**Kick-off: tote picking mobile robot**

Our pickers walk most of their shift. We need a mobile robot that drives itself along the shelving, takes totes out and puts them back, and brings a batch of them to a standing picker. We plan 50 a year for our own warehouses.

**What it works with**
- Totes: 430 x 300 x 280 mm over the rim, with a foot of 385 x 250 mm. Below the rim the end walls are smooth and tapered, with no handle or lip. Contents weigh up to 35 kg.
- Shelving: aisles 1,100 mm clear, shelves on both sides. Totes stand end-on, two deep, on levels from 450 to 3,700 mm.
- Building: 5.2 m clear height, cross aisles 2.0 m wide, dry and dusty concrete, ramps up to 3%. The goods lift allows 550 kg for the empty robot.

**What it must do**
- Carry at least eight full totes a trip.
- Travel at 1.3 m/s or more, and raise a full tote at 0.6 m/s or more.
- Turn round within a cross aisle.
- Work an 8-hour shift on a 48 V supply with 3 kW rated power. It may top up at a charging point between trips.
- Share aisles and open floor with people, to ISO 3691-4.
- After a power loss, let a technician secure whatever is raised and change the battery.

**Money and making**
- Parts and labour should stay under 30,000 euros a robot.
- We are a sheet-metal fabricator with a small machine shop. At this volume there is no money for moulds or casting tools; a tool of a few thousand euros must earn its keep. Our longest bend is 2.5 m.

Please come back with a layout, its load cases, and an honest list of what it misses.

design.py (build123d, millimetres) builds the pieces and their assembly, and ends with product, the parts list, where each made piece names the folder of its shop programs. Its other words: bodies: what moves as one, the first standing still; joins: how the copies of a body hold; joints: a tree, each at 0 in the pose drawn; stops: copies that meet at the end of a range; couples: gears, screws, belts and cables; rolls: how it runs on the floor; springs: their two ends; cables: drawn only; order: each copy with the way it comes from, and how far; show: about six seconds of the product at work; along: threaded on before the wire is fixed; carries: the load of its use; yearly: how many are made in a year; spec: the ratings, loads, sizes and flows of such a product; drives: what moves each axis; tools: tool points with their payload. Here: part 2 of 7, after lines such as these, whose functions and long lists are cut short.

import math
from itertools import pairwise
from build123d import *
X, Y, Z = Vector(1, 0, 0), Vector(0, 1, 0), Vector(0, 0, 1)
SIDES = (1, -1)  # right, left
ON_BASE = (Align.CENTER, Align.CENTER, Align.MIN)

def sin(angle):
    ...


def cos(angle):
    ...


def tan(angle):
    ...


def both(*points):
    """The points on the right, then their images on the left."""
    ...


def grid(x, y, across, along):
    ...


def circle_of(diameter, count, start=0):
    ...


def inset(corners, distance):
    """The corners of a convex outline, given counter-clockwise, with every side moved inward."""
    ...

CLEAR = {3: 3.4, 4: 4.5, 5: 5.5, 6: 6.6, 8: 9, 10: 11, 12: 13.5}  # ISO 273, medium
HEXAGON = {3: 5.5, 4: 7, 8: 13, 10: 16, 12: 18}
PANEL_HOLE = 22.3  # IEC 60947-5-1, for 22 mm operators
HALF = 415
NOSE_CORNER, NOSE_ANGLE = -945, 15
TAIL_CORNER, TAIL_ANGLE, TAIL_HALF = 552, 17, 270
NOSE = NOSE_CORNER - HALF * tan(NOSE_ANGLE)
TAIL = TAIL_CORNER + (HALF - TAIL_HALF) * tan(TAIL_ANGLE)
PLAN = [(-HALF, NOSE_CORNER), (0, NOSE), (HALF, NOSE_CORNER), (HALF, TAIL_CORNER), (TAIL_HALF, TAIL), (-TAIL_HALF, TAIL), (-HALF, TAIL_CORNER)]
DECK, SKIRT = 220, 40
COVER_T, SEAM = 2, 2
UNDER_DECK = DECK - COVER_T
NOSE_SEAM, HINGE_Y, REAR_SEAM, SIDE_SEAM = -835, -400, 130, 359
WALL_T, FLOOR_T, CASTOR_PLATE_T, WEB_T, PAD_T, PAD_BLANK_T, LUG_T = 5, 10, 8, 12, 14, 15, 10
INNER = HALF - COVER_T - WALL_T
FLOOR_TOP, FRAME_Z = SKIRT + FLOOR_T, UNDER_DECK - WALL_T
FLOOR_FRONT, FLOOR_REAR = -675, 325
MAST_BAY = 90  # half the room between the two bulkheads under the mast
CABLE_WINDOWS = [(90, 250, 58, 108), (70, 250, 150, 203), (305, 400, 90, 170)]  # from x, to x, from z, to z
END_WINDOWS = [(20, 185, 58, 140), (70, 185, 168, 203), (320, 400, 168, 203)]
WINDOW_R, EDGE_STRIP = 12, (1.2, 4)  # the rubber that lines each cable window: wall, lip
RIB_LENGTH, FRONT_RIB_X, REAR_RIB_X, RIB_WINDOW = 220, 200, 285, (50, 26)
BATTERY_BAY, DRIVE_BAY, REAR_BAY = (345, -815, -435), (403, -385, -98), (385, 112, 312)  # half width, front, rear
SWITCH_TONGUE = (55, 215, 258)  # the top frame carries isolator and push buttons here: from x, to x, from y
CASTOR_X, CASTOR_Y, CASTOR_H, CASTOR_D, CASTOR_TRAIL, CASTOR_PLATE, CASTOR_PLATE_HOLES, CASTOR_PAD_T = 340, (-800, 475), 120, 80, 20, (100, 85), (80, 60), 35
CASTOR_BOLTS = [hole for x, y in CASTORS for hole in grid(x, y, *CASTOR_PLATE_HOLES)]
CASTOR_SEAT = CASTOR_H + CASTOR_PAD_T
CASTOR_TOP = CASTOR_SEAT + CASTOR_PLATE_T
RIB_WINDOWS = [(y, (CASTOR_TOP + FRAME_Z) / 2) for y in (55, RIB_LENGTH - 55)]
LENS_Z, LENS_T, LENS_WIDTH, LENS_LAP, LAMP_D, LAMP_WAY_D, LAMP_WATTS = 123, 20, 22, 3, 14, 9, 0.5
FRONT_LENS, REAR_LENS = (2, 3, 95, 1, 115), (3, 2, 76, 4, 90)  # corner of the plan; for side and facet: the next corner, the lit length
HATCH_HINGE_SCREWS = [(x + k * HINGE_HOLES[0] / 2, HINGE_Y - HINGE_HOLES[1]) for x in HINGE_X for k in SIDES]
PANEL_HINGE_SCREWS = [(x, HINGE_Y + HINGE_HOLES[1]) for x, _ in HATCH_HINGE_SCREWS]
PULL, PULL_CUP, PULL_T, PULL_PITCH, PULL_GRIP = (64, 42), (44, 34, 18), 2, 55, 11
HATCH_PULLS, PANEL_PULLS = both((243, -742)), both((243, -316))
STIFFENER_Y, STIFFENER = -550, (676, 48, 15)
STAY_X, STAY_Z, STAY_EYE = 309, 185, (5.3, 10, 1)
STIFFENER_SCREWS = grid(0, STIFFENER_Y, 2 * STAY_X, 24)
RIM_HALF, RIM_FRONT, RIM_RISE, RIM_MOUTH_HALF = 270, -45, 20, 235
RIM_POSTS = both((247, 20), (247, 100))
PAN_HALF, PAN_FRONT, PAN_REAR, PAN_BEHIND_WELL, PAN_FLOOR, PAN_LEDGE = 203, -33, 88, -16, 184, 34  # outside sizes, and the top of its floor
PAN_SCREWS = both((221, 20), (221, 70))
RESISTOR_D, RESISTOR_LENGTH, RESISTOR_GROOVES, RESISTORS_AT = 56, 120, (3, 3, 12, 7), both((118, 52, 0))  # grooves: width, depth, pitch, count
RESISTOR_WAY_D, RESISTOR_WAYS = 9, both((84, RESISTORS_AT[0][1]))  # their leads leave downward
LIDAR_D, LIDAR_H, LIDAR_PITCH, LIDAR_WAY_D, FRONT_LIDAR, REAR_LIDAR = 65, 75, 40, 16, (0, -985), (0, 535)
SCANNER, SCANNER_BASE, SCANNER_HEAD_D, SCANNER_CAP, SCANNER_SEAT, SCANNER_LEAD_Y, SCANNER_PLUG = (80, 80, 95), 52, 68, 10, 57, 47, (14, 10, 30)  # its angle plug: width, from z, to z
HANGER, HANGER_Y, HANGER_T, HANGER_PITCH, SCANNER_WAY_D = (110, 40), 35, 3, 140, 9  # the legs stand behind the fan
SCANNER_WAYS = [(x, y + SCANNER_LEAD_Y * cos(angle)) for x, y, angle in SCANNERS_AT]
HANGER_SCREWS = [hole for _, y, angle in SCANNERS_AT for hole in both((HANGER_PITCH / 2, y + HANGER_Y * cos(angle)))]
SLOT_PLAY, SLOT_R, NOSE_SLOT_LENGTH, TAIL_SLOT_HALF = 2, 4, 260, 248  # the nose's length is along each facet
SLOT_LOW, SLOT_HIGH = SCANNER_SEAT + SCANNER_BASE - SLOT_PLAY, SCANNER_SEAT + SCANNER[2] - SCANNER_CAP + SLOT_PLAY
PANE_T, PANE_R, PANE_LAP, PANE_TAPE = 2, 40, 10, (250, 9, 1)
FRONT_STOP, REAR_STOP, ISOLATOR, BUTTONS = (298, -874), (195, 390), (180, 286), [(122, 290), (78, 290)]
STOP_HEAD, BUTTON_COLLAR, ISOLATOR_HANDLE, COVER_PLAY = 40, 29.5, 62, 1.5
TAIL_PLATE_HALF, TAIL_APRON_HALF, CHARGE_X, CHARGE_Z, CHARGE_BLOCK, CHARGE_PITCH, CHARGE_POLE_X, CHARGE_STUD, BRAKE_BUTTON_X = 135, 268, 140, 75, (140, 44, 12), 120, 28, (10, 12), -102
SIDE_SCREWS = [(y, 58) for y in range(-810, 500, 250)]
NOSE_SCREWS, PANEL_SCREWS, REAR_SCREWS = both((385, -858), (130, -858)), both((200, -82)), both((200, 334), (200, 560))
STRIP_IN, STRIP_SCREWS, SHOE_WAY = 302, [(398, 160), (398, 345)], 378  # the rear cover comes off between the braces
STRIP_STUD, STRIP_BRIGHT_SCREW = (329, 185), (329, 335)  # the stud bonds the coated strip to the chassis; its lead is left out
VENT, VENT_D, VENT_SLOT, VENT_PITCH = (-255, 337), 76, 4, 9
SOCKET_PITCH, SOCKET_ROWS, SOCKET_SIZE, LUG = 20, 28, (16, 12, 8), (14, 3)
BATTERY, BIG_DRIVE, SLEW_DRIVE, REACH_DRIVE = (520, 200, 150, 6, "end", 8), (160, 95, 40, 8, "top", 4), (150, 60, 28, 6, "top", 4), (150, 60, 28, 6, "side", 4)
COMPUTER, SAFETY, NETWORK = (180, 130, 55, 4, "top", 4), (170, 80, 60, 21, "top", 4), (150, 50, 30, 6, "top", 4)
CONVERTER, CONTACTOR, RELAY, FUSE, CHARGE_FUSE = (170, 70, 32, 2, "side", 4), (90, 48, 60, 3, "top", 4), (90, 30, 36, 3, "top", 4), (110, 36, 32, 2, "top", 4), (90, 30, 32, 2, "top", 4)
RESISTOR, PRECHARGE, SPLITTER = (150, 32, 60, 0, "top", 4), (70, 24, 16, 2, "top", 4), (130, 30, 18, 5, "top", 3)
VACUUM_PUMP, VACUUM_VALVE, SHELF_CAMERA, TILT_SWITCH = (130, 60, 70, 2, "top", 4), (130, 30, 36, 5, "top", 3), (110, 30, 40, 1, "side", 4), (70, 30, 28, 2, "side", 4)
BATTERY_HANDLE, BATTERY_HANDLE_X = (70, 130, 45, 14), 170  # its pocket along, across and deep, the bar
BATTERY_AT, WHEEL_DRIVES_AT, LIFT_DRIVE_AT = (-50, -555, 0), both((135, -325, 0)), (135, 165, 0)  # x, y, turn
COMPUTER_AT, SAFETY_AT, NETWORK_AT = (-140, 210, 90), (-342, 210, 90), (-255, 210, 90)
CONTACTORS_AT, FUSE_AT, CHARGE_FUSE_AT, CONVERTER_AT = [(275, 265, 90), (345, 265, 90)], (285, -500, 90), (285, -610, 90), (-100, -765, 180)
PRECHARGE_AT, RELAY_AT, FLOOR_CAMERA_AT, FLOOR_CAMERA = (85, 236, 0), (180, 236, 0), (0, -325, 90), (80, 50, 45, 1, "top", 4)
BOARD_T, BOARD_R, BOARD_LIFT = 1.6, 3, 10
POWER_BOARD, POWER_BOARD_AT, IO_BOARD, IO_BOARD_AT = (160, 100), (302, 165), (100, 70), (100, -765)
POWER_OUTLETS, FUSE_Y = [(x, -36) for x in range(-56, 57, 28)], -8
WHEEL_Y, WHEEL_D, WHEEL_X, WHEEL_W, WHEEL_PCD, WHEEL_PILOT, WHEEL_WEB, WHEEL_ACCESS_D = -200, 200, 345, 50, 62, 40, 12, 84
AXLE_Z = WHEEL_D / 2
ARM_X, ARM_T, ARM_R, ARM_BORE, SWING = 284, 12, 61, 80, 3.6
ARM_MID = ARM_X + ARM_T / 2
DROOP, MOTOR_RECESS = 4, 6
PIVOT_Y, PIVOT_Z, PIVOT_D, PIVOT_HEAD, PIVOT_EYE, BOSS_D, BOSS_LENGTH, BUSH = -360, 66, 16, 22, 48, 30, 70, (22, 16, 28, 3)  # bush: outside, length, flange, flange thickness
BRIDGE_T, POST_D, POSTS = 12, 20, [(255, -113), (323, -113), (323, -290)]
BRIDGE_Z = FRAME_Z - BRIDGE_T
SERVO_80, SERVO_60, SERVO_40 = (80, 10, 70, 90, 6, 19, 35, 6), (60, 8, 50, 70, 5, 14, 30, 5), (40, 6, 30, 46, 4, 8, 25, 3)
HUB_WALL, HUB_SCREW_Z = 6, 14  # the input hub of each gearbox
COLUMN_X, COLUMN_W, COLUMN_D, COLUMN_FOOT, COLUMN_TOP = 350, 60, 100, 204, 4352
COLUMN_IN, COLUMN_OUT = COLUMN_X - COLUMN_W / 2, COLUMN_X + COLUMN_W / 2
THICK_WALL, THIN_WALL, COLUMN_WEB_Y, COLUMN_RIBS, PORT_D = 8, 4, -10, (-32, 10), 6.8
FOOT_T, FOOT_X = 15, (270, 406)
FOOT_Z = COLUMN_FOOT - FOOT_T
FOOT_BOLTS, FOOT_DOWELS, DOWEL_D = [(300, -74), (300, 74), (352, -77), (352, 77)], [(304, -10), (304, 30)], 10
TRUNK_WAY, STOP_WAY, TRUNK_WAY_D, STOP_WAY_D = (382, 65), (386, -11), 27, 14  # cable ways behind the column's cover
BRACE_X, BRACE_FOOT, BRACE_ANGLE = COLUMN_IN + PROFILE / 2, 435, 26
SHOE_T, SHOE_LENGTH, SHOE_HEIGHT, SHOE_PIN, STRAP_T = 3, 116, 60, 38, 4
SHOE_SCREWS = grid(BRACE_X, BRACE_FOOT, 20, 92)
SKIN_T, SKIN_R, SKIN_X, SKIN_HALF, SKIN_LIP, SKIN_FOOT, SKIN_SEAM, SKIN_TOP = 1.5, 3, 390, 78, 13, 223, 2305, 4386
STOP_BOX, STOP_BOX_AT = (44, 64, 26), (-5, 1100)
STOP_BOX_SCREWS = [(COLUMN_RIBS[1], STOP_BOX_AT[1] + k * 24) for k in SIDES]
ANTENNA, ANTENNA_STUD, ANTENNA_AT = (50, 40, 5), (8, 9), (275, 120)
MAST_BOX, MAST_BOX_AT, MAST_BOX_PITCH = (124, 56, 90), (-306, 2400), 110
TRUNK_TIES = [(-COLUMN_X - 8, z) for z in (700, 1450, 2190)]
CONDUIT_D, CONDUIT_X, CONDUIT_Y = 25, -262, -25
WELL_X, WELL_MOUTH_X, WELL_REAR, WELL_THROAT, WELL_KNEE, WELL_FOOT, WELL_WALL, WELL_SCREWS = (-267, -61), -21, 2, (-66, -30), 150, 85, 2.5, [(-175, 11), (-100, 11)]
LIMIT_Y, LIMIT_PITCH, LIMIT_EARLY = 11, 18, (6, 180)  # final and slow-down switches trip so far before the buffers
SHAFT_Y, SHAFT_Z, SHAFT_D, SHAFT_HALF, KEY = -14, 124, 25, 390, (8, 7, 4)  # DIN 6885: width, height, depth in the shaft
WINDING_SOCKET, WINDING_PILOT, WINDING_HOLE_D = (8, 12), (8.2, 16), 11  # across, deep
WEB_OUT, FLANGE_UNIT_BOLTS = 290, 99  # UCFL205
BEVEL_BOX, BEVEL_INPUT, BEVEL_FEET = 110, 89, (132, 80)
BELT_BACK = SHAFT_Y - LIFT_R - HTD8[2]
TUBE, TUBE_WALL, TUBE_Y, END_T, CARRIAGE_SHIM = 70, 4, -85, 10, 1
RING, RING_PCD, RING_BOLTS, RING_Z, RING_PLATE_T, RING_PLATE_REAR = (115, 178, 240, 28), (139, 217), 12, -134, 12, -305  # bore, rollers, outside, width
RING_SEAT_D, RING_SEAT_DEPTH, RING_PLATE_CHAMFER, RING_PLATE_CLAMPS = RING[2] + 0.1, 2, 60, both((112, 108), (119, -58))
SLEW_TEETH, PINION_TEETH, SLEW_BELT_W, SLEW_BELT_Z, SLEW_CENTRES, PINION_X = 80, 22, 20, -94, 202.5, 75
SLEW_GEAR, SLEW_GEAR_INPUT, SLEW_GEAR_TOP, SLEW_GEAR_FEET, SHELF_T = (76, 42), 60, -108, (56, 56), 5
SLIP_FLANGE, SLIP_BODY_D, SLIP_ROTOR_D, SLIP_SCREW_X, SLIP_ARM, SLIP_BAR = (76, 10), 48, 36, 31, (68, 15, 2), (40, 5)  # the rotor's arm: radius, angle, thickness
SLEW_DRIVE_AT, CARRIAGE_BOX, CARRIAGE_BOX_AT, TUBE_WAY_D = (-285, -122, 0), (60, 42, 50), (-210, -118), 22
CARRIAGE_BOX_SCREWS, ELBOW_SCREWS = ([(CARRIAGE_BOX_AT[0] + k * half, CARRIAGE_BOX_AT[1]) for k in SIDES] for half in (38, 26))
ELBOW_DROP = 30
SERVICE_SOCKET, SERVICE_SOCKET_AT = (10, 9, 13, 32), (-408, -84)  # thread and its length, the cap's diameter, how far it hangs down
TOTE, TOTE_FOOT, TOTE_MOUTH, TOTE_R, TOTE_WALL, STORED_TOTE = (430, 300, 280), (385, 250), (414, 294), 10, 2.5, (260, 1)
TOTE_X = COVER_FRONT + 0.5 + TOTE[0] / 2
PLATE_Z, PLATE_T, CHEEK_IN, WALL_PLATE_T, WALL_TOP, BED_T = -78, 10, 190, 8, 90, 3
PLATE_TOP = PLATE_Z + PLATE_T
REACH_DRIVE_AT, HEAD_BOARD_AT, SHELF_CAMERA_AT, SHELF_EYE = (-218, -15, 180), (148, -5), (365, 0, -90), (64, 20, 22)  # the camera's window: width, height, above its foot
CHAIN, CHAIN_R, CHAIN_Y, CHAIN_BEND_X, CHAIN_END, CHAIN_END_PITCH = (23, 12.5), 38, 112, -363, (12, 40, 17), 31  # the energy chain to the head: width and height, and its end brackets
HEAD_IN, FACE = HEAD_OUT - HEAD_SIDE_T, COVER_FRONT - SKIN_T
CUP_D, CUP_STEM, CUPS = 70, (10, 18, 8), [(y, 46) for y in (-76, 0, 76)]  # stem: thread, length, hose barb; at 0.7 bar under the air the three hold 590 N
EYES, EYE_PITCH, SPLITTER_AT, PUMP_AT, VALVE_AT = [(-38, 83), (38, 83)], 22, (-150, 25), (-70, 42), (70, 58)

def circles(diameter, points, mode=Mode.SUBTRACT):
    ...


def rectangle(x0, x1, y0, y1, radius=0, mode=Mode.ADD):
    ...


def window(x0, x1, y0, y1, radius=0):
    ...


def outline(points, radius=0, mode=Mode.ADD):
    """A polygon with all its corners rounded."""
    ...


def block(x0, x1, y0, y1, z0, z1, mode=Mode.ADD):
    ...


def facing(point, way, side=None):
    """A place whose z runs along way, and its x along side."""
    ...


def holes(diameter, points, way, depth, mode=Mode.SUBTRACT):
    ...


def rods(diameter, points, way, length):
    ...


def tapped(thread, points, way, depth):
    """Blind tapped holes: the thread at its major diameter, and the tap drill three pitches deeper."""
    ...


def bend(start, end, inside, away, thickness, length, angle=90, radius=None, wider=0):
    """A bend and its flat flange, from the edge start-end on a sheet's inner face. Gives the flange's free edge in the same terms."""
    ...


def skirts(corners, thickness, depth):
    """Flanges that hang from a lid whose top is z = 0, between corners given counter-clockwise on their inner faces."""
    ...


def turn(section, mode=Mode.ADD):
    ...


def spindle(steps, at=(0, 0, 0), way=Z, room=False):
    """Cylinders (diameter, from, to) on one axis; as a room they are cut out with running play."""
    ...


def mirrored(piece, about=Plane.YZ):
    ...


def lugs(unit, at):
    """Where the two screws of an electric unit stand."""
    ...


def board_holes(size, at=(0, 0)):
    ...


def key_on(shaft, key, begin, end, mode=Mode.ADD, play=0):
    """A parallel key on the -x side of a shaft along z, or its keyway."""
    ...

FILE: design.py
def servo_seat(servo, at, way, length, side=None):
    """A gearbox's square input flange, with the servo's pilot and tapped holes; way points into the gearbox."""
    frame, _, pilot, circle, screw = servo[:5]
    place = facing(at, way, side)
    with BuildSketch(Plane(place)) as flange:
        RectangleRounded(frame, frame, 4)
    extrude(flange.sketch, length)
    holes(pilot, [at], way, 6)
    holes(7, [Vector(at) + way * HUB_SCREW_Z], Plane(place).x_dir, frame)  # to the hub's screw
    holes(screw, [(place * Pos(*hole)).position for hole in circle_of(circle, 4, 45)], way, 14)


def input_steps(servo, pinion, begin, end):
    """The hub on the servo's shaft, and the first pinion; measured from the servo's flange."""
    return [(servo[5] + 2 * HUB_WALL, 6, servo[6] + 3), (10, servo[6], begin), (pinion, begin, end)]


def make_gear_input(servo, steps):
    with BuildPart() as hub:
        spindle(steps)
        holes(servo[5], [(0, 0, 0)], Z, servo[6] + 1)
        key_on(servo[5], servo[7], 0, servo[6], Mode.SUBTRACT, 0.3)
        holes(5, [(0, 0, HUB_SCREW_Z)], X, servo[5] + HUB_WALL)  # the grub screw only takes up the key's play
    return hub.part


def carrier_steps(gear):
    return [(0.7 * gear[0][0], -26, -16), (gear[6], -16, gear[7])]


def sun_steps(gear):
    return input_steps(gear[0], 0.6 * gear[0][0], gear[1] - 34, gear[1] - 26.5)


def make_planetary_case(gear):
    servo, length, flange, pilot, circle, screw = gear[:6]
    with BuildPart() as case:
        spindle([(servo[0] - 2, 20 - length, -10), (flange, -10, 0), (pilot, 0, 3)])
        servo_seat(servo, (0, 0, -length), Z, 22)
        holes(screw, circle_of(circle, 4, 45), -Z, 10)
        spindle(carrier_steps(gear), room=True)
        spindle(sun_steps(gear), (0, 0, -length), room=True)
    return case.part


def make_keyed_output(steps, key, key_from):
    shaft, _, end = steps[-1]
    with BuildPart() as output:
        spindle(steps)
        block(0, shaft / 2 + key / 2 - 0.5, -key / 2, key / 2, key_from, end - 2)
    return output.part


BEVEL_WHEEL, BEVEL_PINION = [(44, -58, 58), (90, -40, -20)], input_steps(SERVO_80, 38, 44, 64)
SLEW_WHEEL, SLEW_INPUT = [(14, -36, -10), (58, -10, -6), (14, -6, SLEW_BELT_Z - SLEW_GEAR_TOP + 12)], input_steps(SERVO_40, 20, 32, 46)
SLEW_SEAT = (-SLEW_GEAR_INPUT, 0, -SLEW_GEAR[1] / 2)


def make_bevel_case():
    half, floor = BEVEL_BOX / 2, FLOOR_TOP - SHAFT_Z
    with BuildPart() as case:
        block(-half, half, -half, half, floor, half)
        fillet(case.edges().filter_by(Axis.X).group_by(Axis.Z)[-1], 15)
        block(-half - 21, half + 21, -half, half, floor, floor + 12)
        holes(CLEAR[8], [(x, y, floor) for x, y in grid(0, 0, *BEVEL_FEET)], Z, 12)
        servo_seat(SERVO_80, (0, BEVEL_INPUT, 0), -Y, BEVEL_INPUT - half)
        spindle(BEVEL_WHEEL, way=X, room=True)
        spindle(BEVEL_PINION, (0, BEVEL_INPUT, 0), -Y, room=True)
    return case.part


def make_bevel_output():
    with BuildPart() as output:
        spindle(BEVEL_WHEEL, way=X)
        holes(SHAFT_D, [(-BEVEL_BOX, 0, 0)], X, 2 * BEVEL_BOX)
        block(-BEVEL_BOX, BEVEL_BOX, -KEY[0] / 2, KEY[0] / 2, 0, SHAFT_D / 2 + 3.3, Mode.SUBTRACT)
    return output.part


def make_slew_gear_case():
    side, height = SLEW_GEAR
    with BuildPart() as case:
        block(-side / 2, side / 2, -side / 2, side / 2, -height, 0)
        fillet(case.edges().filter_by(Axis.Z), 8)
        servo_seat(SERVO_40, SLEW_SEAT, X, SLEW_GEAR_INPUT - side / 2, Y)
        holes(5, [(x, y, -height) for x, y in grid(0, 0, *SLEW_GEAR_FEET)], Z, 10)
        spindle(SLEW_WHEEL, room=True)
        spindle(SLEW_INPUT, SLEW_SEAT, X, room=True)
    return case.part


# ================================================================ bought electrics
def unit_sockets(unit):
    """The mouth of each socket of an electric unit, and the way that it points."""
    length, width, height, count, face, _ = unit
    rows = math.ceil(count / 7)
    along = [(k - (count / rows - 1) / 2) * SOCKET_PITCH for k in range(count // rows)]
    if face == "top":
        return [(Vector(x, (row - (rows - 1) / 2) * SOCKET_ROWS, height + SOCKET_SIZE[2]), Z) for row in range(rows) for x in along]
    if face == "end":
        return [(Vector(length / 2 - LUG[0] - 1 + SOCKET_SIZE[2], 1.5 * y, height - 20), X) for y in along]
    return [(Vector(x, -width / 2 - SOCKET_SIZE[2], height / 2), -Y) for x in along]


def make_unit(unit):
    length, width, height, _, _, screw = unit
    with BuildPart() as case:
        Box(length - 2 * LUG[0] - 2, width, height, align=ON_BASE)
        fillet(case.edges().filter_by(Axis.Z), 3)
        with BuildSketch():
            RectangleRounded(length + 4, min(width - 8, 40), 4)
            circles(CLEAR[screw], lugs(unit, (0, 0, 0)))
        extrude(amount=LUG[1])
        with Locations(*[facing(mouth, -way, Y if way == X else X) for mouth, way in unit_sockets(unit)]):
            Box(*SOCKET_SIZE, align=ON_BASE)
    return case.part


def make_battery():
    along, across, deep, bar = BATTERY_HANDLE
    with BuildPart() as battery:
        add(make_unit(BATTERY))
        with BuildSketch(Plane.XY.offset(BATTERY[2])):
            with Locations(*both((BATTERY_HANDLE_X, 0))):
                RectangleRounded(along, across, 10)
        extrude(amount=-deep, mode=Mode.SUBTRACT)
        rods(bar, both((BATTERY_HANDLE_X, -across / 2 - 1, BATTERY[2] - bar / 2 - 1)), Y, across + 2)  # two sunk handles
    return battery.part


def make_braking_resistor():
    """A round case with cooling ribs, on a foot."""
    (length, width, height, *_), (groove, depth, pitch, count) = RESISTOR, RESISTOR_GROOVES
    axis = height - RESISTOR_D / 2
    with BuildPart() as resistor:
        spindle([(RESISTOR_D, -RESISTOR_LENGTH / 2, RESISTOR_LENGTH / 2)], (0, 0, axis), X)
        fillet(resistor.edges().filter_by(GeomType.CIRCLE), 12)
        with BuildSketch(Plane.XY.offset(axis)):
            with Locations((0, RESISTOR_D / 2)):
                with GridLocations(pitch, 0, count, 1):
                    Rectangle(groove, 2 * depth)
        revolve(axis=Axis((0, 0, axis), X), mode=Mode.SUBTRACT)
        block(-count * pitch / 2 - groove, count * pitch / 2 + groove, -width / 4, width / 4, 0, axis / 2)
        with BuildSketch():
            RectangleRounded(length, width, 4)
            circles(CLEAR[4], lugs(RESISTOR, (0, 0, 0)))
        extrude(amount=LUG[1])
    return resistor.part


def make_shelf_camera():
    width, height, z = SHELF_EYE
    with BuildPart() as camera:
        add(make_unit(SHELF_CAMERA))
        rods(height - 6, [(k * (width - height) / 2, SHELF_CAMERA[1] / 2, z) for k in (-1, 0, 1)], Y, 1.5)  # two lenses, and the projector between them
    return camera.part


def make_floor_camera():
    with BuildPart() as camera:
        add(make_unit(FLOOR_CAMERA))
        rods(34, [(0, 0, 0)], -Z, 6)  # lens and ring light
    return camera.part


def make_lidar_body():
    with BuildPart() as lidar:
        spindle([(LIDAR_D, 0, 30), (LIDAR_D - 5, 30, LIDAR_H - 14)])
        holes(4, both((LIDAR_PITCH / 2, 0, 0)), Z, 10)
    return lidar.part


def make_lidar_cap():
    with BuildPart() as cap:
        spindle([(LIDAR_D, LIDAR_H - 14, LIDAR_H)])
        fillet(cap.edges().group_by(Axis.Z)[-1], 4)
    return cap.part


def make_safety_scanner():
    """A square case with the round optics above it and an angle plug behind; z = 0 is its seat."""
    (width, depth, height), half = SCANNER, SCANNER_PLUG[0] / 2
    with BuildPart() as scanner:
        with BuildSketch():
            RectangleRounded(width, depth, 10)
        extrude(amount=SCANNER_BASE)
        spindle([(SCANNER_HEAD_D, SCANNER_BASE, height), (width - 4, height - SCANNER_CAP, height)])
        block(-half, half, depth / 2, SCANNER_LEAD_Y + half, *SCANNER_PLUG[1:])
        holes(4, both((LIDAR_PITCH / 2, 0, 0)), Z, 10)
    return scanner.part


def make_operator(head, height):
    """The front of a 22 mm button: barrel, collar and head."""
    with BuildPart() as operator:
        spindle([(22, -12, 0), (BUTTON_COLLAR, 0, min(height / 2, 11)), (18, 0, height / 2), (head, height / 2, height)])
        fillet(operator.edges().group_by(Axis.Z)[-1], height / 4)
    return operator.part


def make_isolator_knob():
    with BuildPart() as knob:
        spindle([(22, -12, 0), (50, 0, 8)])
        with BuildSketch(Plane.XY.offset(8)):
            SlotOverall(ISOLATOR_HANDLE, 14)
        extrude(amount=20)
    return knob.part


def make_contact_block(width, depth):
    """The fixing ring of a 22 mm operator with the contacts behind it; z = 0 is the back of the panel."""
    with BuildPart() as contacts:
        spindle([(29, -11, 0)])
        block(-width / 2, width / 2, -19, 19, -depth, -11)
        holes(22, [(0, 0, 0)], -Z, 11)
    return contacts.part


def make_stop_box():
    with BuildPart() as box:
        with BuildSketch():
            RectangleRounded(STOP_BOX[1], STOP_BOX[0], 5)
        extrude(amount=STOP_BOX[2])
        for _, z in STOP_BOX_SCREWS:
            for side in SIDES:
                holes(CLEAR[4], [(z - STOP_BOX_AT[1], side * (COLUMN_RIBS[1] - STOP_BOX_AT[0]), 0)], Z, STOP_BOX[2])
    return box.part


def make_stop_box_head():
    with BuildPart() as head:
        spindle([(20, STOP_BOX[2], STOP_BOX[2] + 12), (30, STOP_BOX[2] + 12, STOP_BOX[2] + 26)])
        fillet(head.edges().group_by(Axis.Z)[-1], 6)
    return head.part


def make_charge_block():
    with BuildPart() as contacts:
        Box(*CHARGE_BLOCK, align=ON_BASE)
        with Locations(*both((CHARGE_POLE_X, 0, CHARGE_BLOCK[2]))):
            Box(44, 32, 2, align=ON_BASE)  # the two contact plates
        rods(CHARGE_STUD[0], both((CHARGE_POLE_X, 0, 0)), -Z, CHARGE_STUD[1])  # insulated terminals
        holes(4, both((CHARGE_PITCH / 2, 0, 0)), Z, 9)
    return contacts.part


def make_mast_box():
    width, depth, height = MAST_BOX
    with BuildPart() as box:
        block(-width / 2, width / 2, 0, depth, -height / 2, height / 2)
        fillet(box.edges().filter_by(Axis.Y), 6)
        x = -COLUMN_X - MAST_BOX_AT[0]
        block(x - 10, x + 10, 0, LUG[1], -MAST_BOX_PITCH / 2 - 9, MAST_BOX_PITCH / 2 + 9)
        holes(CLEAR[5], [(x, 0, side * MAST_BOX_PITCH / 2) for side in SIDES], Y, LUG[1])
        rods(CONDUIT_D + 6, [(CONDUIT_X - MAST_BOX_AT[0], 0, 0)], -Y, 12)  # conduit gland
    return box.part


def make_carriage_box():
    width, depth, height = CARRIAGE_BOX
    with BuildPart() as box:
        block(-width / 2, width / 2, 0, depth, -height / 2, height / 2)
        fillet(box.edges().filter_by(Axis.Y), 5)
        block(-width / 2 - 16, width / 2 + 16, 0, LUG[1], -9, 9)
        holes(CLEAR[4], [(x - CARRIAGE_BOX_AT[0], 0, 0) for x, _ in CARRIAGE_BOX_SCREWS], Y, LUG[1])
    return box.part


ELBOW_MIDDLE = CONDUIT_Y - TUBE_Y - TUBE / 2
ELBOW_SWIVEL = [(26, 4, 7), (22, 7, 11)]


def make_elbow_flange():
    with BuildPart() as flange:
        with BuildSketch():
            SlotOverall(ELBOW_SCREWS[0][0] - ELBOW_SCREWS[1][0] + 14, 16, rotation=90)
            circles(CLEAR[4], [(0, x - CARRIAGE_BOX_AT[0]) for x, _ in ELBOW_SCREWS])
        extrude(amount=LUG[1])
        spindle([(36, 0, 9)])
        spindle(ELBOW_SWIVEL, room=True)
    return flange.part


def make_elbow():
    with BuildPart() as elbow:
        spindle([*ELBOW_SWIVEL, (CONDUIT_D + 8, 9.3, ELBOW_MIDDLE + 17)])
        fillet(elbow.edges().group_by(Axis.Z)[-1], 8)
        rods(CONDUIT_D + 4, [(0, 0, ELBOW_MIDDLE)], -X, ELBOW_DROP)
    return elbow.part


def make_trunk_tie():
    """z = 0 is the middle of its screw, y = 0 the column's rear face."""
    loop = (2 - TRUNK_WAY[0] - TRUNK_TIES[0][0], TRUNK_WAY[1] - COLUMN_D / 2 - 1)
    with BuildPart() as tie:
        with BuildSketch():
            with Locations(loop):
                RectangleRounded(16.6, 22.5, 5)
                RectangleRounded(14.6, 20.5, 4, mode=Mode.SUBTRACT)
        extrude(amount=2.4, both=True)
        block(loop[0] + 1, 6, 0, LUG[1], -6, 6)
        holes(CLEAR[4], [(0, 0, 0)], Y, LUG[1])
    return tie.part


def make_limit_switch(height):
    with BuildPart() as switch:
        Box(LIMIT_PITCH + 10, 18, height, align=ON_BASE)
        with Locations(*both((LIMIT_PITCH / 2, 0, height))):
            CounterBoreHole(CLEAR[3] / 2, 3.25, 7)
    return switch.part


SLIP_FOOT = RING_Z + RING_SEAT_DEPTH - RING_PLATE_T
SLIP_ROTOR = [(20, SLIP_FOOT + 12, PLATE_Z), (30, PLATE_Z - 40, PLATE_Z - 10), (SLIP_ROTOR_D, PLATE_Z, PLATE_TOP + 22)]
SLIP_ARM_SCREW = (SLIP_ARM[0] * cos(SLIP_ARM[1]), SLIP_ARM[0] * sin(SLIP_ARM[1]))


def make_slip_ring_stator():
    with BuildPart() as stator:
        spindle([(SLIP_FLANGE[0], SLIP_FOOT, SLIP_FOOT + SLIP_FLANGE[1]), (SLIP_BODY_D, SLIP_FOOT, PLATE_Z - 1)])
        holes(CLEAR[4], both((SLIP_SCREW_X, 0, SLIP_FOOT)), Z, SLIP_FLANGE[1])
        spindle(SLIP_ROTOR, room=True)
    return stator.part


def make_slip_ring_rotor():
    with BuildPart() as rotor:
        spindle(SLIP_ROTOR)
        with BuildSketch(Plane.XY.offset(PLATE_TOP)):  # the arm that takes it round
            SlotCenterPoint(Vector(SLIP_ARM_SCREW) / 2, SLIP_ARM_SCREW, 10)
            circles(CLEAR[4], [SLIP_ARM_SCREW])
        extrude(amount=SLIP_ARM[2])
    return rotor.part


def make_chain_end(way):
    """An end bracket of the energy chain; its two screws run along way."""
    with BuildPart() as bracket:
        Box(*CHAIN_END)
        block(-CHAIN_END[0], CHAIN_END[0], 3 - CHAIN[0] / 2, CHAIN[0] / 2 - 3, -CHAIN[1] / 2, CHAIN[1] / 2, Mode.SUBTRACT)
        holes(CLEAR[3], [Y * (side * CHAIN_END_PITCH / 2) - way * 10 for side in SIDES], way, 20)
    return bracket.part


TOTE_LEAN = math.degrees(math.atan((TOTE_MOUTH[0] - TOTE_FOOT[0]) / 2 / TOTE[2]))
CUP_H = TOTE_X - TOTE_FOOT[0] / 2 - CUPS[0][1] * tan(TOTE_LEAN) - FACE


def make_suction_cup():
    """Its x is upward. The bellows lets the lip follow the tote's slanted wall."""
    (thread, length, barb), rim = CUP_STEM, CUP_D / 2
    outside = [(2.5, -length - barb), (2.5, -length), (thread / 2, -length), (thread / 2, 0), (rim - 12, 0), (rim - 12, 3), (rim - 2, 8), (rim - 11, 13), (rim, CUP_H - 2), (rim, CUP_H + 3)]
    inside = [(rim - 2, CUP_H + 3), (rim - 2, CUP_H - 1.5), (rim - 14, 13), (rim - 6, 8), (rim - 15, 4), (2, 4), (2, -length - barb)]
    with BuildPart() as cup:
        turn(outside + inside)
        split(bisect_by=Plane((0, 0, CUP_H), z_dir=(-sin(TOTE_LEAN), 0, -cos(TOTE_LEAN))))
    return cup.part


def make_antenna():
    with BuildPart() as antenna:
        with BuildSketch():
            RectangleRounded(*ANTENNA[:2], 6)
        extrude(amount=ANTENNA[2])
        fillet(antenna.edges().group_by(Axis.Z)[-1], 2)
        rods(ANTENNA_STUD[0], [(0, 0, 0)], -Z, ANTENNA_STUD[1])
    return antenna.part


def make_service_socket():
    """z = 0 is its shoulder; the knurled cap is screwed on."""
    thread, length, cap, height = SERVICE_SOCKET
    with BuildPart() as fitting:
        spindle([(thread, -length, height), (cap, height - 18, height)])
        fillet(fitting.edges().group_by(Axis.Z)[-1], 2)
        with BuildSketch():
            RegularPolygon(HEXAGON[thread] / 2, 6, major_radius=False, rotation=30)
        extrude(amount=6)
    return fitting.part


def make_head_sensor(depth):
    with BuildPart() as sensor:
        block(-15, 15, -15, 15, -depth, 0)
        rods(13, [(0, 0, 0)], Z, 5)
        holes(3, [(0, side * EYE_PITCH / 2, 0) for side in SIDES], -Z, 6)
    return sensor.part


def make_board(size, pegs=()):
    with BuildPart() as board:
        with BuildSketch():
            RectangleRounded(*size, BOARD_R)
            circles(3.2, board_holes(size))
            for peg in pegs:  # of the fuse holders
                circles(2.4, [peg])
        extrude(amount=BOARD_T)
    return board.part


def make_power_board():
    return make_board(POWER_BOARD, [(x, FUSE_Y) for x, _ in POWER_OUTLETS])


def make_base_board():
    return make_board(IO_BOARD)


def make_extractor_board():
    return make_board(IO_BOARD)


# ================================================================ chassis: laser-cut plates, welded
def make_floor(recess=MOTOR_RECESS):
    with BuildPart() as floor:
        with BuildSketch():
            rectangle(-INNER, INNER, FLOOR_FRONT, FLOOR_REAR)
            for side in SIDES:
                window(side * (WHEEL_X - 6), side * (INNER + 20), WHEEL_Y - 98, WHEEL_Y + 98, 6)
                window(side * (ARM_X - 16), side * (WHEEL_X + 20), WHEEL_Y - 52, WHEEL_Y + 52, 6)
                window(side * (ARM_X - 8), side * (ARM_X + ARM_T + 8), PIVOT_Y - PIVOT_EYE / 2 - 4, WHEEL_Y, 6)  # the swing arm dips in here
            circles(38, [FLOOR_CAMERA_AT[:2]])
            circles(8, lugs(BATTERY, BATTERY_AT) + grid(0, SHAFT_Y, *BEVEL_FEET))
            units = [(BIG_DRIVE, at) for at in (*WHEEL_DRIVES_AT, LIFT_DRIVE_AT)] + [(CONTACTOR, at) for at in CONTACTORS_AT]
            for unit, at in [*units, (COMPUTER, COMPUTER_AT), (SAFETY, SAFETY_AT), (NETWORK, NETWORK_AT), (FUSE, FUSE_AT), (CHARGE_FUSE, CHARGE_FUSE_AT), (PRECHARGE, PRECHARGE_AT), (RELAY, RELAY_AT), (FLOOR_CAMERA, FLOOR_CAMERA_AT)]:
                circles(4, lugs(unit, at))
            circles(3, board_holes(POWER_BOARD, POWER_BOARD_AT))
        extrude(amount=FLOOR_T)
        if recess:
            block(-ARM_X, ARM_X, WHEEL_Y - MOTOR_WAY, WHEEL_Y + MOTOR_WAY, FLOOR_T - recess, FLOOR_T, Mode.SUBTRACT)
    return floor.part


def bulkhead(windows, notch=0, screws=()):
    with BuildPart() as wall:
        with BuildSketch(Plane.XZ):
            rectangle(-INNER, INNER, FLOOR_TOP, FRAME_Z)
            for x0, x1, z0, z1 in windows:
                for side in SIDES:
                    window(side * x0, side * x1, z0, z1, WINDOW_R)
            if screws:
                circles(5, screws)
            if notch:  # for the lift motor
                window(-notch, notch, SHAFT_Z - notch, FRAME_Z + 20, 6)
        extrude(amount=WALL_T / 2, both=True)
    return wall.part


MOTOR_WAY = SERVO_80[0] / 2 + 6

def make_bulkhead():
    return bulkhead(CABLE_WINDOWS)


def make_end_bulkhead():
    return bulkhead(END_WINDOWS, screws=both((STAY_X, STAY_Z)))


def make_motor_bulkhead():
    return bulkhead(CABLE_WINDOWS, MOTOR_WAY)


def make_side_rail():
    front, rear = NOSE_CORNER + 7, TAIL_CORNER - 7
    with BuildPart() as rail:
        with BuildSketch(Plane.YZ):
            rectangle(front, rear, SKIRT, FRAME_Z)
            window(SHAFT_Y - 72, SHAFT_Y + 72, SHAFT_Z - 52, SHAFT_Z + 52, 25)  # bearing and pulley go in here
            window(front - 9, NOSE_CORNER + FRONT_LENS[2] + 2 * LENS_LAP, LENS_Z - 1, LENS_Z + LENS_T + 1, 2.5)
            window(TAIL_CORNER - REAR_LENS[2] - 2 * LENS_LAP, rear + 9, LENS_Z - 1, LENS_Z + LENS_T + 1, 2.5)
            circles(WHEEL_ACCESS_D, [(WHEEL_Y, AXLE_Z)])  # the wheel's screws go in here
            circles(PIVOT_HEAD + 4, [(PIVOT_Y, PIVOT_Z)])  # and the pivot pin
            circles(5, SIDE_SCREWS)
        extrude(amount=WALL_T / 2, both=True)
    return rail.part


def make_bearing_web():
    with BuildPart() as web:
        with BuildSketch(Plane.YZ):
            rectangle(-MAST_BAY, MAST_BAY, FLOOR_TOP, FOOT_Z - PAD_T)
            circles(SHAFT_D + 20, [(SHAFT_Y, SHAFT_Z)])
            circles(12, [(SHAFT_Y + side * FLANGE_UNIT_BOLTS / 2, SHAFT_Z) for side in SIDES])
        extrude(amount=WEB_T / 2, both=True)
    return web.part


def mast_pad(thickness=PAD_T, dowels=()):
    with BuildPart() as pad:
        with BuildSketch():
            rectangle(FOOT_X[0], INNER, -MAST_BAY, MAST_BAY)
            window(COLUMN_IN - 2, COLUMN_OUT + 15, -66, 54, 6)  # for the belt and the column's screw heads
            window(TRUNK_WAY[0] - 13, COLUMN_OUT + 15, 30, TRUNK_WAY[1] + 13, 6)
            circles(12, FOOT_BOLTS)
            if dowels:
                circles(DOWEL_D, dowels)
        extrude(amount=thickness)
    return pad.part


def make_mast_pad(thickness=PAD_T):  # two dowels locate the mast on the right; the left foot floats in its screw holes
    return mast_pad(thickness, FOOT_DOWELS)


def make_left_mast_pad(thickness=PAD_T):
    return mirrored(mast_pad(thickness))


def lens_line(lens, depth, longer=0):
    """The side end, the corner and the facet end of a corner light, at a depth behind the skirt's face."""
    corner, side, side_length, facet, facet_length = lens
    outer, inner = Vector(*PLAN[corner]), Vector(*inset(PLAN, depth)[corner])
    ends = []
    for other, length in ((side, side_length), (facet, facet_length)):
        along = (Vector(*PLAN[other]) - outer).normalized()
        ends.append(inner + along * (length + longer - along.dot(inner - outer)))
    return [(point.X, point.Y) for point in (ends[0], inner, ends[1])]


def lens_screws(lens):
    return lens_line(lens, 15.5, -10)[::2]


def lens_lamp(lens):
    return lens_line(lens, 14)[1]


def lamp_way(lens):
    return lens_line(lens, 17)[1]


def castor_plate(lens, y0, y1):
    with BuildSketch() as plate:
        Polygon(*inset(PLAN, HALF - INNER), align=None)
        rectangle(-HALF, HALF, y0, y1, mode=Mode.INTERSECT)
        circles(8, [(x, y) for x, y in CASTOR_BOLTS if y0 < y < y1])
        circles(5, both(*lens_screws(lens)))
        circles(LAMP_WAY_D, both(lamp_way(lens)))
        circles(5, [(x, y) for x, y in HANGER_SCREWS if y0 < y < y1])
        circles(SCANNER_WAY_D, [(x, y) for x, y in SCANNER_WAYS if y0 < y < y1])
    return plate.sketch


def make_front_castor_plate():
    with BuildPart() as plate:
        with BuildSketch():
            add(castor_plate(FRONT_LENS, NOSE, FLOOR_FRONT))
            circles(4, lugs(CONVERTER, CONVERTER_AT))
            circles(3, board_holes(IO_BOARD, IO_BOARD_AT))
        extrude(amount=CASTOR_PLATE_T)
    return plate.part


def make_rear_castor_plate():
    with BuildPart() as plate:
        with BuildSketch():
            add(castor_plate(REAR_LENS, FLOOR_REAR, TAIL))
            circles(14, lidar_screws(REAR_LIDAR))  # for the driver
        extrude(amount=CASTOR_PLATE_T)
    return plate.part


def make_tail_plate():
    with BuildPart() as plate:
        with BuildSketch(Plane.XZ):
            rectangle(-TAIL_PLATE_HALF, TAIL_PLATE_HALF, SKIRT, FRAME_Z)
            rectangle(-TAIL_APRON_HALF, TAIL_APRON_HALF, SKIRT, CASTOR_TOP)  # above it, the rear stop button's contacts go in
            window(-TAIL_SLOT_HALF, TAIL_SLOT_HALF, SLOT_LOW, SLOT_HIGH, SLOT_R)  # the rear scanner looks out here
            circles(CLEAR[4], [(CHARGE_X + side * CHARGE_PITCH / 2, CHARGE_Z) for side in SIDES])
            circles(CHARGE_STUD[0] + 4, [(CHARGE_X + side * CHARGE_POLE_X, CHARGE_Z) for side in SIDES])
            circles(PANEL_HOLE, [(BRAKE_BUTTON_X, CHARGE_Z)])
        extrude(amount=WALL_T / 2, both=True)
    return plate.part


def make_castor_pad():
    with BuildPart() as pad:
        with BuildSketch():
            Rectangle(*CASTOR_PLATE)
            circles(CLEAR[8], grid(0, 0, *CASTOR_PLATE_HOLES))
        extrude(amount=CASTOR_PAD_T / 2, both=True)
    return pad.part


def make_scanner_hanger():
    """A top hat; z = 0 is the scanner's seat. Its floor reaches out under the scanner, and backs the skirt below the slot."""
    t, height, front, rear = HANGER_T, CASTOR_SEAT - SCANNER_SEAT, HANGER_Y - HANGER[1] / 2, HANGER_Y + HANGER[1] / 2
    flat = HANGER[0] / 2 - 2 * t
    with BuildPart() as hanger:
        with BuildSketch() as floor:
            rectangle(-flat, flat, -SCANNER[1] / 2, rear)
            fillet(floor.vertices().group_by(Axis.Y)[0], t)
            circles(CLEAR[4], lidar_screws((0, 0)))
        extrude(amount=-t)
        for side in SIDES:
            start, end, inward, up = bend((side * flat, front, 0), (side * flat, rear, 0), Z, X * side, t, height - 3 * t)
            bend(start - inward * t, end - inward * t, -inward, up, t, (HANGER_PITCH - HANGER[0]) / 2 + 2 * t)
        holes(CLEAR[5], both((HANGER_PITCH / 2, HANGER_Y, height)), -Z, t)
    return hanger.part


def make_chassis_rib():
    with BuildPart() as rib:
        with BuildSketch(Plane.YZ):
            rectangle(0, RIB_LENGTH, CASTOR_TOP, FRAME_Z)
            with Locations(*RIB_WINDOWS):
                RectangleRounded(*RIB_WINDOW, WINDOW_R, mode=Mode.SUBTRACT)
        extrude(amount=WALL_T / 2, both=True)
    return rib.part


def make_pivot_lug():
    with BuildPart() as lug:
        with BuildSketch(Plane.YZ):
            Circle(22)
            window(-22, 22, -22, 0)
            rectangle(-22, 22, FLOOR_TOP - PIVOT_Z, 0)
            Circle(PIVOT_D / 2, mode=Mode.SUBTRACT)
        extrude(amount=LUG_T / 2, both=True)
    return lug.part


def make_bridge_post():
    with BuildPart() as post:
        Cylinder(POST_D / 2, BRIDGE_Z - FLOOR_TOP, align=ON_BASE)
        tapped(8, [(0, 0, BRIDGE_Z - FLOOR_TOP)], -Z, 18)
    return post.part


def make_top_frame():
    with BuildPart() as frame:
        with BuildSketch():
            Polygon(*inset(PLAN, WALL_T), align=None)
            for half, front, rear in (BATTERY_BAY, DRIVE_BAY, REAR_BAY, (BEVEL_BOX / 2 + 25, SHAFT_Y - 59, SHAFT_Y + 58)):
                window(-half, half, front, rear, 4)
            window(-MOTOR_WAY, MOTOR_WAY, 0, REAR_BAY[1] + 10)
            window(-PAN_HALF - SEAM, PAN_HALF + SEAM, PAN_FRONT - SEAM, MAST_BAY, 4)
            window(-FOOT_X[0] - 10, 0, WELL_THROAT[0] - SEAM, WELL_REAR)
            window(VENT[0] - 20, VENT[0] + VENT_D / 2, REAR_BAY[2] - 10, VENT[1] + VENT_D / 2, 4)
            for side in SIDES:
                window(side * (FOOT_X[0] - 2), side * (HALF + 10), -MAST_BAY, MAST_BAY, 3)
            rectangle(*SWITCH_TONGUE, REAR_BAY[2] + 10, 4)
            circles(56, [FRONT_LIDAR, FRONT_STOP])
            circles(PANEL_HOLE, [REAR_STOP, ISOLATOR, *BUTTONS])
            lidar_holes(REAR_LIDAR)
            circles(18, [(x, y - 2) for x, y in HATCH_HINGE_SCREWS])  # the nuts under the hatch swing here
            circles(5, NOSE_SCREWS + PANEL_SCREWS + REAR_SCREWS + both(*STRIP_SCREWS, STRIP_BRIGHT_SCREW, *SHOE_SCREWS))
            circles(4, PANEL_HINGE_SCREWS + RIM_POSTS + PAN_SCREWS)
        extrude(amount=WALL_T)
    return frame.part


# ================================================================ covers of the base; z = 0 is the deck
def light_windows(lens):
    for side in SIDES:
        with BuildSketch(Plane.XY.offset(LENS_Z + 1 - DECK)) as opening:
            Polygon(*[(side * x, y) for x, y in lens_line(lens, -1) + lens_line(lens, COVER_T + 1)[::-1]], align=None)
        extrude(opening.sketch, LENS_T - 2, Z, mode=Mode.SUBTRACT)


def lidar_screws(at):
    return [(at[0] + side * LIDAR_PITCH / 2, at[1]) for side in SIDES]


def lidar_holes(at):
    circles(CLEAR[4], lidar_screws(at))
    circles(LIDAR_WAY_D, [at])


def pull_holes(pulls):
    with Locations(*pulls):
        RectangleRounded(PULL_CUP[0] + 0.6, PULL_CUP[1] + 0.6, 3, mode=Mode.SUBTRACT)
    circles(CLEAR[3], [(x + side * PULL_PITCH / 2, y) for x, y in pulls for side in SIDES])


def side_cover():
    (_, front), (_, rear) = inset(PLAN, COVER_T)[2:4]
    begin, end, x = NOSE_SEAM + SEAM / 2, REAR_SEAM - SEAM / 2, HALF - COVER_T
    with BuildPart() as cover:
        with BuildSketch(Plane.YZ.offset(x)):
            rectangle(front + 0.2, rear - 0.2, SKIRT - DECK, -COVER_T - 0.2)
            window(begin, end, -2 * COVER_T, 0)
            for y in (begin - COVER_T, end):
                window(y, y + COVER_T, -3 * COVER_T, 0)  # bend reliefs
            circles(CLEAR[5], [(y, z - DECK) for y, z in SIDE_SCREWS])
        extrude(amount=COVER_T)
        bend((x, begin, -2 * COVER_T), (x, end, -2 * COVER_T), -X, Z, COVER_T, x - COVER_T - SIDE_SEAM - SEAM / 2)
        block(SIDE_SEAM, SKIN_X, BELT_BACK - 3, SKIN_HALF, -COVER_T, 0, Mode.SUBTRACT)  # round column and belt
        light_windows(FRONT_LENS)
        light_windows(REAR_LENS)
    return cover.part


def make_right_side_cover():
    with BuildPart() as cover:
        add(side_cover())
        holes(WINDING_HOLE_D, [(HALF, SHAFT_Y, SHAFT_Z - DECK)], -X, COVER_T)  # for the key that winds the lift
    return cover.part


def make_left_side_cover():
    return mirrored(side_cover())


def behind_nose(side, depth, z):
    """A place at a depth behind the nose's tip: x runs out along one facet, and z into the base."""
    return facing((*inset(PLAN, depth)[1], z), (-side * sin(NOSE_ANGLE), cos(NOSE_ANGLE)), Vector(side * cos(NOSE_ANGLE), sin(NOSE_ANGLE)))


def make_nose_cover():
    _, tip = inset(PLAN, 2 * COVER_T)[1]
    corner, seam = tip + HALF * tan(NOSE_ANGLE), NOSE_SEAM - SEAM / 2
    with BuildPart() as cover:
        with BuildSketch():
            Polygon((0, tip), (HALF, corner), (HALF, seam), (-HALF, seam), (-HALF, corner), align=None)
            lidar_holes(FRONT_LIDAR)
            circles(PANEL_HOLE, [FRONT_STOP])
            circles(CLEAR[5], NOSE_SCREWS)
        extrude(amount=-COVER_T)
        skirts(inset(PLAN, COVER_T)[:3], COVER_T, DECK - SKIRT)
        light_windows(FRONT_LENS)
        for side in SIDES:  # behind the slot lies the scanner's pane
            with BuildSketch(Plane(behind_nose(side, 0, (SLOT_LOW + SLOT_HIGH) / 2 - DECK))):
                rectangle(-SLOT_R, NOSE_SLOT_LENGTH, (SLOT_LOW - SLOT_HIGH) / 2, (SLOT_HIGH - SLOT_LOW) / 2, SLOT_R)
            extrude(amount=COVER_T, mode=Mode.SUBTRACT)
    return cover.part


def make_scanner_window():
    """Gloss black polycarbonate that passes infrared. It is one piece round the tip, so that no seam stands in the beam; the origin is where its outer faces would meet."""
    root, end, half = (PANE_R + PANE_T) * tan(NOSE_ANGLE), NOSE_SLOT_LENGTH + PANE_LAP, (SLOT_HIGH - SLOT_LOW) / 2 + PANE_LAP
    with BuildPart() as pane:
        with BuildSketch():
            rectangle(root, end, -half, half)
        extrude(amount=PANE_T)
        bend((root, -half, PANE_T), (root, half, PANE_T), Z, -X, PANE_T, end - root, 2 * NOSE_ANGLE, PANE_R)
    return pane.part


def make_window_tape():
    with BuildPart() as tape:
        Box(*PANE_TAPE, align=ON_BASE)
    return tape.part


def make_rear_cover():
    x, tail = inset(PLAN, 2 * COVER_T)[4]
    corner, seam = tail - (HALF - x) * tan(TAIL_ANGLE), REAR_SEAM + SEAM / 2
    with BuildPart() as cover:
        with BuildSketch():
            Polygon((HALF, seam), (HALF, corner), (x, tail), (-x, tail), (-HALF, corner), (-HALF, seam), align=None)
            for side in SIDES:  # for the strips, and open to the front round the braces' shoes
                window(side * (STRIP_IN - SEAM), side * (HALF + 1), 0, BRACE_FOOT - SHOE_LENGTH / 2)
                window(side * (STRIP_IN - SEAM), side * SHOE_WAY, 0, BRACE_FOOT + SHOE_LENGTH / 2 + SEAM, 3)
            for diameter, points in ((LIDAR_D, [REAR_LIDAR]), (STOP_HEAD, [REAR_STOP]), (ISOLATOR_HANDLE, [ISOLATOR]), (BUTTON_COLLAR, BUTTONS)):
                circles(diameter + 2 * COVER_PLAY, points)  # they stand on the chassis, and the cover lifts off over them
            circles(CLEAR[5], REAR_SCREWS)
            for y in range(-3 * VENT_PITCH, 4 * VENT_PITCH, VENT_PITCH):  # the round vent over the computer's bay
                with Locations((VENT[0], VENT[1] + y)):
                    SlotOverall(math.sqrt(VENT_D**2 - 4 * y**2), VENT_SLOT, mode=Mode.SUBTRACT)
        extrude(amount=-COVER_T)
        skirts(inset(PLAN, COVER_T)[3:], COVER_T, DECK - SKIRT)
        light_windows(REAR_LENS)
        with BuildSketch(Plane.XZ.offset(-TAIL)):  # the middle skirt ends above the scanner's slot, and the tail plate shuts the rest
            half = inset(PLAN, COVER_T)[4][0]
            rectangle(-half, half, -DECK, SLOT_HIGH + SEAM - DECK)
        extrude(amount=COVER_T, mode=Mode.SUBTRACT)
    return cover.part


def make_deck_strip():
    seam = REAR_SEAM + SEAM / 2
    with BuildPart() as strip:
        with BuildSketch():
            rectangle(STRIP_IN, HALF, seam, BRACE_FOOT - SHOE_LENGTH / 2 - SEAM, 2)
            rectangle(RIM_HALF + SEAM, SIDE_SEAM - SEAM / 2, COLUMN_D / 2 + SEAM, seam - SEAM, 2)  # the tongue between the bay's rim and the side cover
            rectangle(STRIP_IN, SIDE_SEAM - SEAM / 2, seam - 10, seam + 10)
            circles(CLEAR[5], [*STRIP_SCREWS, STRIP_BRIGHT_SCREW])
            circles(CLEAR[4], [STRIP_STUD])
        extrude(amount=COVER_T)
    return strip.part


def make_hatch():
    half = SIDE_SEAM - SEAM / 2
    with BuildPart() as hatch:
        with BuildSketch():
            rectangle(-half, half, NOSE_SEAM + SEAM / 2, HINGE_Y - SEAM / 2, 2)
            pull_holes(HATCH_PULLS)
            circles(CLEAR[4], HATCH_HINGE_SCREWS + STIFFENER_SCREWS)
        extrude(amount=-COVER_T)
    return hatch.part


def make_hatch_stiffener():
    length, width, depth = STIFFENER
    flat = width / 2 - 2 * COVER_T
    with BuildPart() as channel:
        with BuildSketch():
            Rectangle(length, 2 * flat)
            circles(CLEAR[4], [(x, y - STIFFENER_Y) for x, y in STIFFENER_SCREWS])
        extrude(amount=-COVER_T)
        for side in SIDES:
            bend((-length / 2, side * flat, -COVER_T), (length / 2, side * flat, -COVER_T), -Z, Y * side, COVER_T, depth - 2 * COVER_T)
    return channel.part


def make_middle_panel():
    half = SIDE_SEAM - SEAM / 2
    with BuildPart() as panel:
        with BuildSketch():
            rectangle(-half, half, HINGE_Y + SEAM / 2, BELT_BACK - 4, 2)
            rectangle(4 - RIM_HALF, RIM_HALF - 4, HINGE_Y + 10, RIM_FRONT - SEAM / 2, 2)
            pull_holes(PANEL_PULLS)
            circles(CLEAR[4], PANEL_HINGE_SCREWS)
            circles(CLEAR[5], PANEL_SCREWS)
            circles(24, both((ARM_MID, WHEEL_Y)))  # the stop bolts' heads
        extrude(amount=-COVER_T)
    return panel.part


def make_bay_rim():
    rear, notch_x, notch_y = REAR_SEAM - SEAM / 2, WELL_MOUTH_X + SEAM / 2, WELL_REAR + SEAM / 2
    plan = [(-RIM_HALF, RIM_FRONT), (RIM_HALF, RIM_FRONT), (RIM_HALF, rear), (-RIM_HALF, rear)]
    with BuildPart() as rim:
        with BuildSketch():
            Polygon(*inset(plan, 2 * COVER_T), align=None)
            window(-RIM_HALF, notch_x, RIM_FRONT, notch_y)  # the conduit's well makes the rim here
            window(-RIM_MOUTH_HALF, RIM_MOUTH_HALF, PAN_FRONT + COVER_T, PAN_REAR - COVER_T, 8)
            circles(CLEAR[4], RIM_POSTS)
        extrude(amount=-COVER_T)
        corners = inset(plan, COVER_T)
        skirts([(notch_x, corners[0][1]), *corners[1:], (corners[0][0], notch_y)], COVER_T, RIM_RISE + COVER_T)
    return rim.part


def make_bay_pan():
    """z = 0 is the top of its floor. The long walls reach up to the rim, and the ends hang on the top frame by ledges."""
    t, high = COVER_T, DECK + RIM_RISE - COVER_T - PAN_FLOOR
    half, front, rear = PAN_HALF - 2 * t, PAN_FRONT + 2 * t, PAN_REAR - 2 * t
    with BuildPart() as pan:
        with BuildSketch():
            rectangle(-half, half, front, rear)
            window(-PAN_HALF, WELL_X[1] + SEAM, PAN_FRONT, PAN_BEHIND_WELL)  # the well passes here
            circles(CLEAR[4], WELL_SCREWS + [hole for at in RESISTORS_AT for hole in lugs(RESISTOR, at)])
            circles(RESISTOR_WAY_D, RESISTOR_WAYS)
        extrude(amount=-t)
        for left, y, away in ((WELL_MOUTH_X + SEAM, front, -Y), (t - half, rear, Y)):
            bend((left, y, 0), (half - t, y, 0), Z, away, t, high - t - 0.5)
        for side, begin in zip(SIDES, (front + t, WELL_REAR)):
            start, end, inward, up = bend((side * half, begin, 0), (side * half, rear - t, 0), Z, X * side, t, UNDER_DECK - PAN_FLOOR - 2 * t)
            bend(start - inward * t, end - inward * t, -inward, up, t, PAN_LEDGE - t)
        holes(CLEAR[4], [(x, y, UNDER_DECK - PAN_FLOOR) for x, y in PAN_SCREWS], Z, t)
    return pan.part


def well_body(wall):
    """The well's outside, or with its wall the room in it: round at the bottom as the loop is, and wider toward the mouth."""
    (left, right), (front, rear), top, radius = WELL_X, WELL_THROAT, DECK + RIM_RISE, (WELL_X[1] - WELL_X[0]) / 2
    middle = WELL_FOOT + radius
    with BuildPart() as body:
        with BuildSketch(Plane.XZ):
            Polygon((left + wall, middle), (right - wall, middle), (WELL_MOUTH_X - wall, top), (left + wall, top), align=None)
            with BuildLine():
                bottom = CenterArc((left + radius, middle), radius - wall, 180, 180)
                Line(bottom @ 1, bottom @ 0)
            make_face()
        extrude(amount=MAST_BAY, both=True)
        with BuildSketch(Plane.YZ):
            Polygon((front + wall, FLOOR_TOP), (rear - wall, FLOOR_TOP), (rear - wall, WELL_KNEE), (WELL_REAR - wall, top),
                    (RIM_FRONT + wall, top), (RIM_FRONT + wall, UNDER_DECK), (front + wall, WELL_KNEE + 10), align=None)
        extrude(amount=HALF, both=True, mode=Mode.INTERSECT)
    return body.part


def make_conduit_well():
    with BuildPart() as well:
        add(well_body(0))
        with BuildSketch(Plane.XY.offset(PAN_FLOOR)):  # the flange that lies in the bay's pan
            rectangle(WELL_SCREWS[0][0] - 12, WELL_SCREWS[1][0] + 12, CONDUIT_Y, WELL_SCREWS[0][1] + 8, 4)
            circles(CLEAR[4], WELL_SCREWS)
        extrude(amount=2 * WELL_WALL)
        add(well_body(WELL_WALL), mode=Mode.SUBTRACT)
    return well.part


def corner_lens(lens):
    with BuildPart() as light:
        with BuildSketch():
            outline(lens_line(lens, COVER_T + 0.2, LENS_LAP) + lens_line(lens, COVER_T + LENS_WIDTH, LENS_LAP)[::-1], 2)
            circles(CLEAR[5], lens_screws(lens))
            circles(LAMP_D + 0.2, [lens_lamp(lens)])
        extrude(amount=LENS_T)
    return light.part


def make_front_lens():
    return corner_lens(FRONT_LENS)


def make_rear_lens():
    return corner_lens(REAR_LENS)


def make_flush_pull():
    with BuildPart() as pull:
        with BuildSketch():
            RectangleRounded(*PULL, 4)
            circles(CLEAR[3], both((PULL_PITCH / 2, 0)))
        extrude(amount=PULL_T)
        with BuildSketch():
            RectangleRounded(*PULL_CUP[:2], 3)
        extrude(amount=-PULL_CUP[2])
        with BuildSketch(Plane.XY.offset(PULL_T)):
            RectangleRounded(PULL_CUP[0] - 3, PULL_CUP[1] - 3, 2)
        extrude(amount=-PULL_CUP[2], mode=Mode.SUBTRACT)
        block(1 - PULL_CUP[0] / 2, PULL_CUP[0] / 2 - 1, 1 - PULL_CUP[1] / 2, 1.5 + PULL_GRIP - PULL_CUP[1] / 2, -1, PULL_T)  # the bar that the fingers hook under
    return pull.part
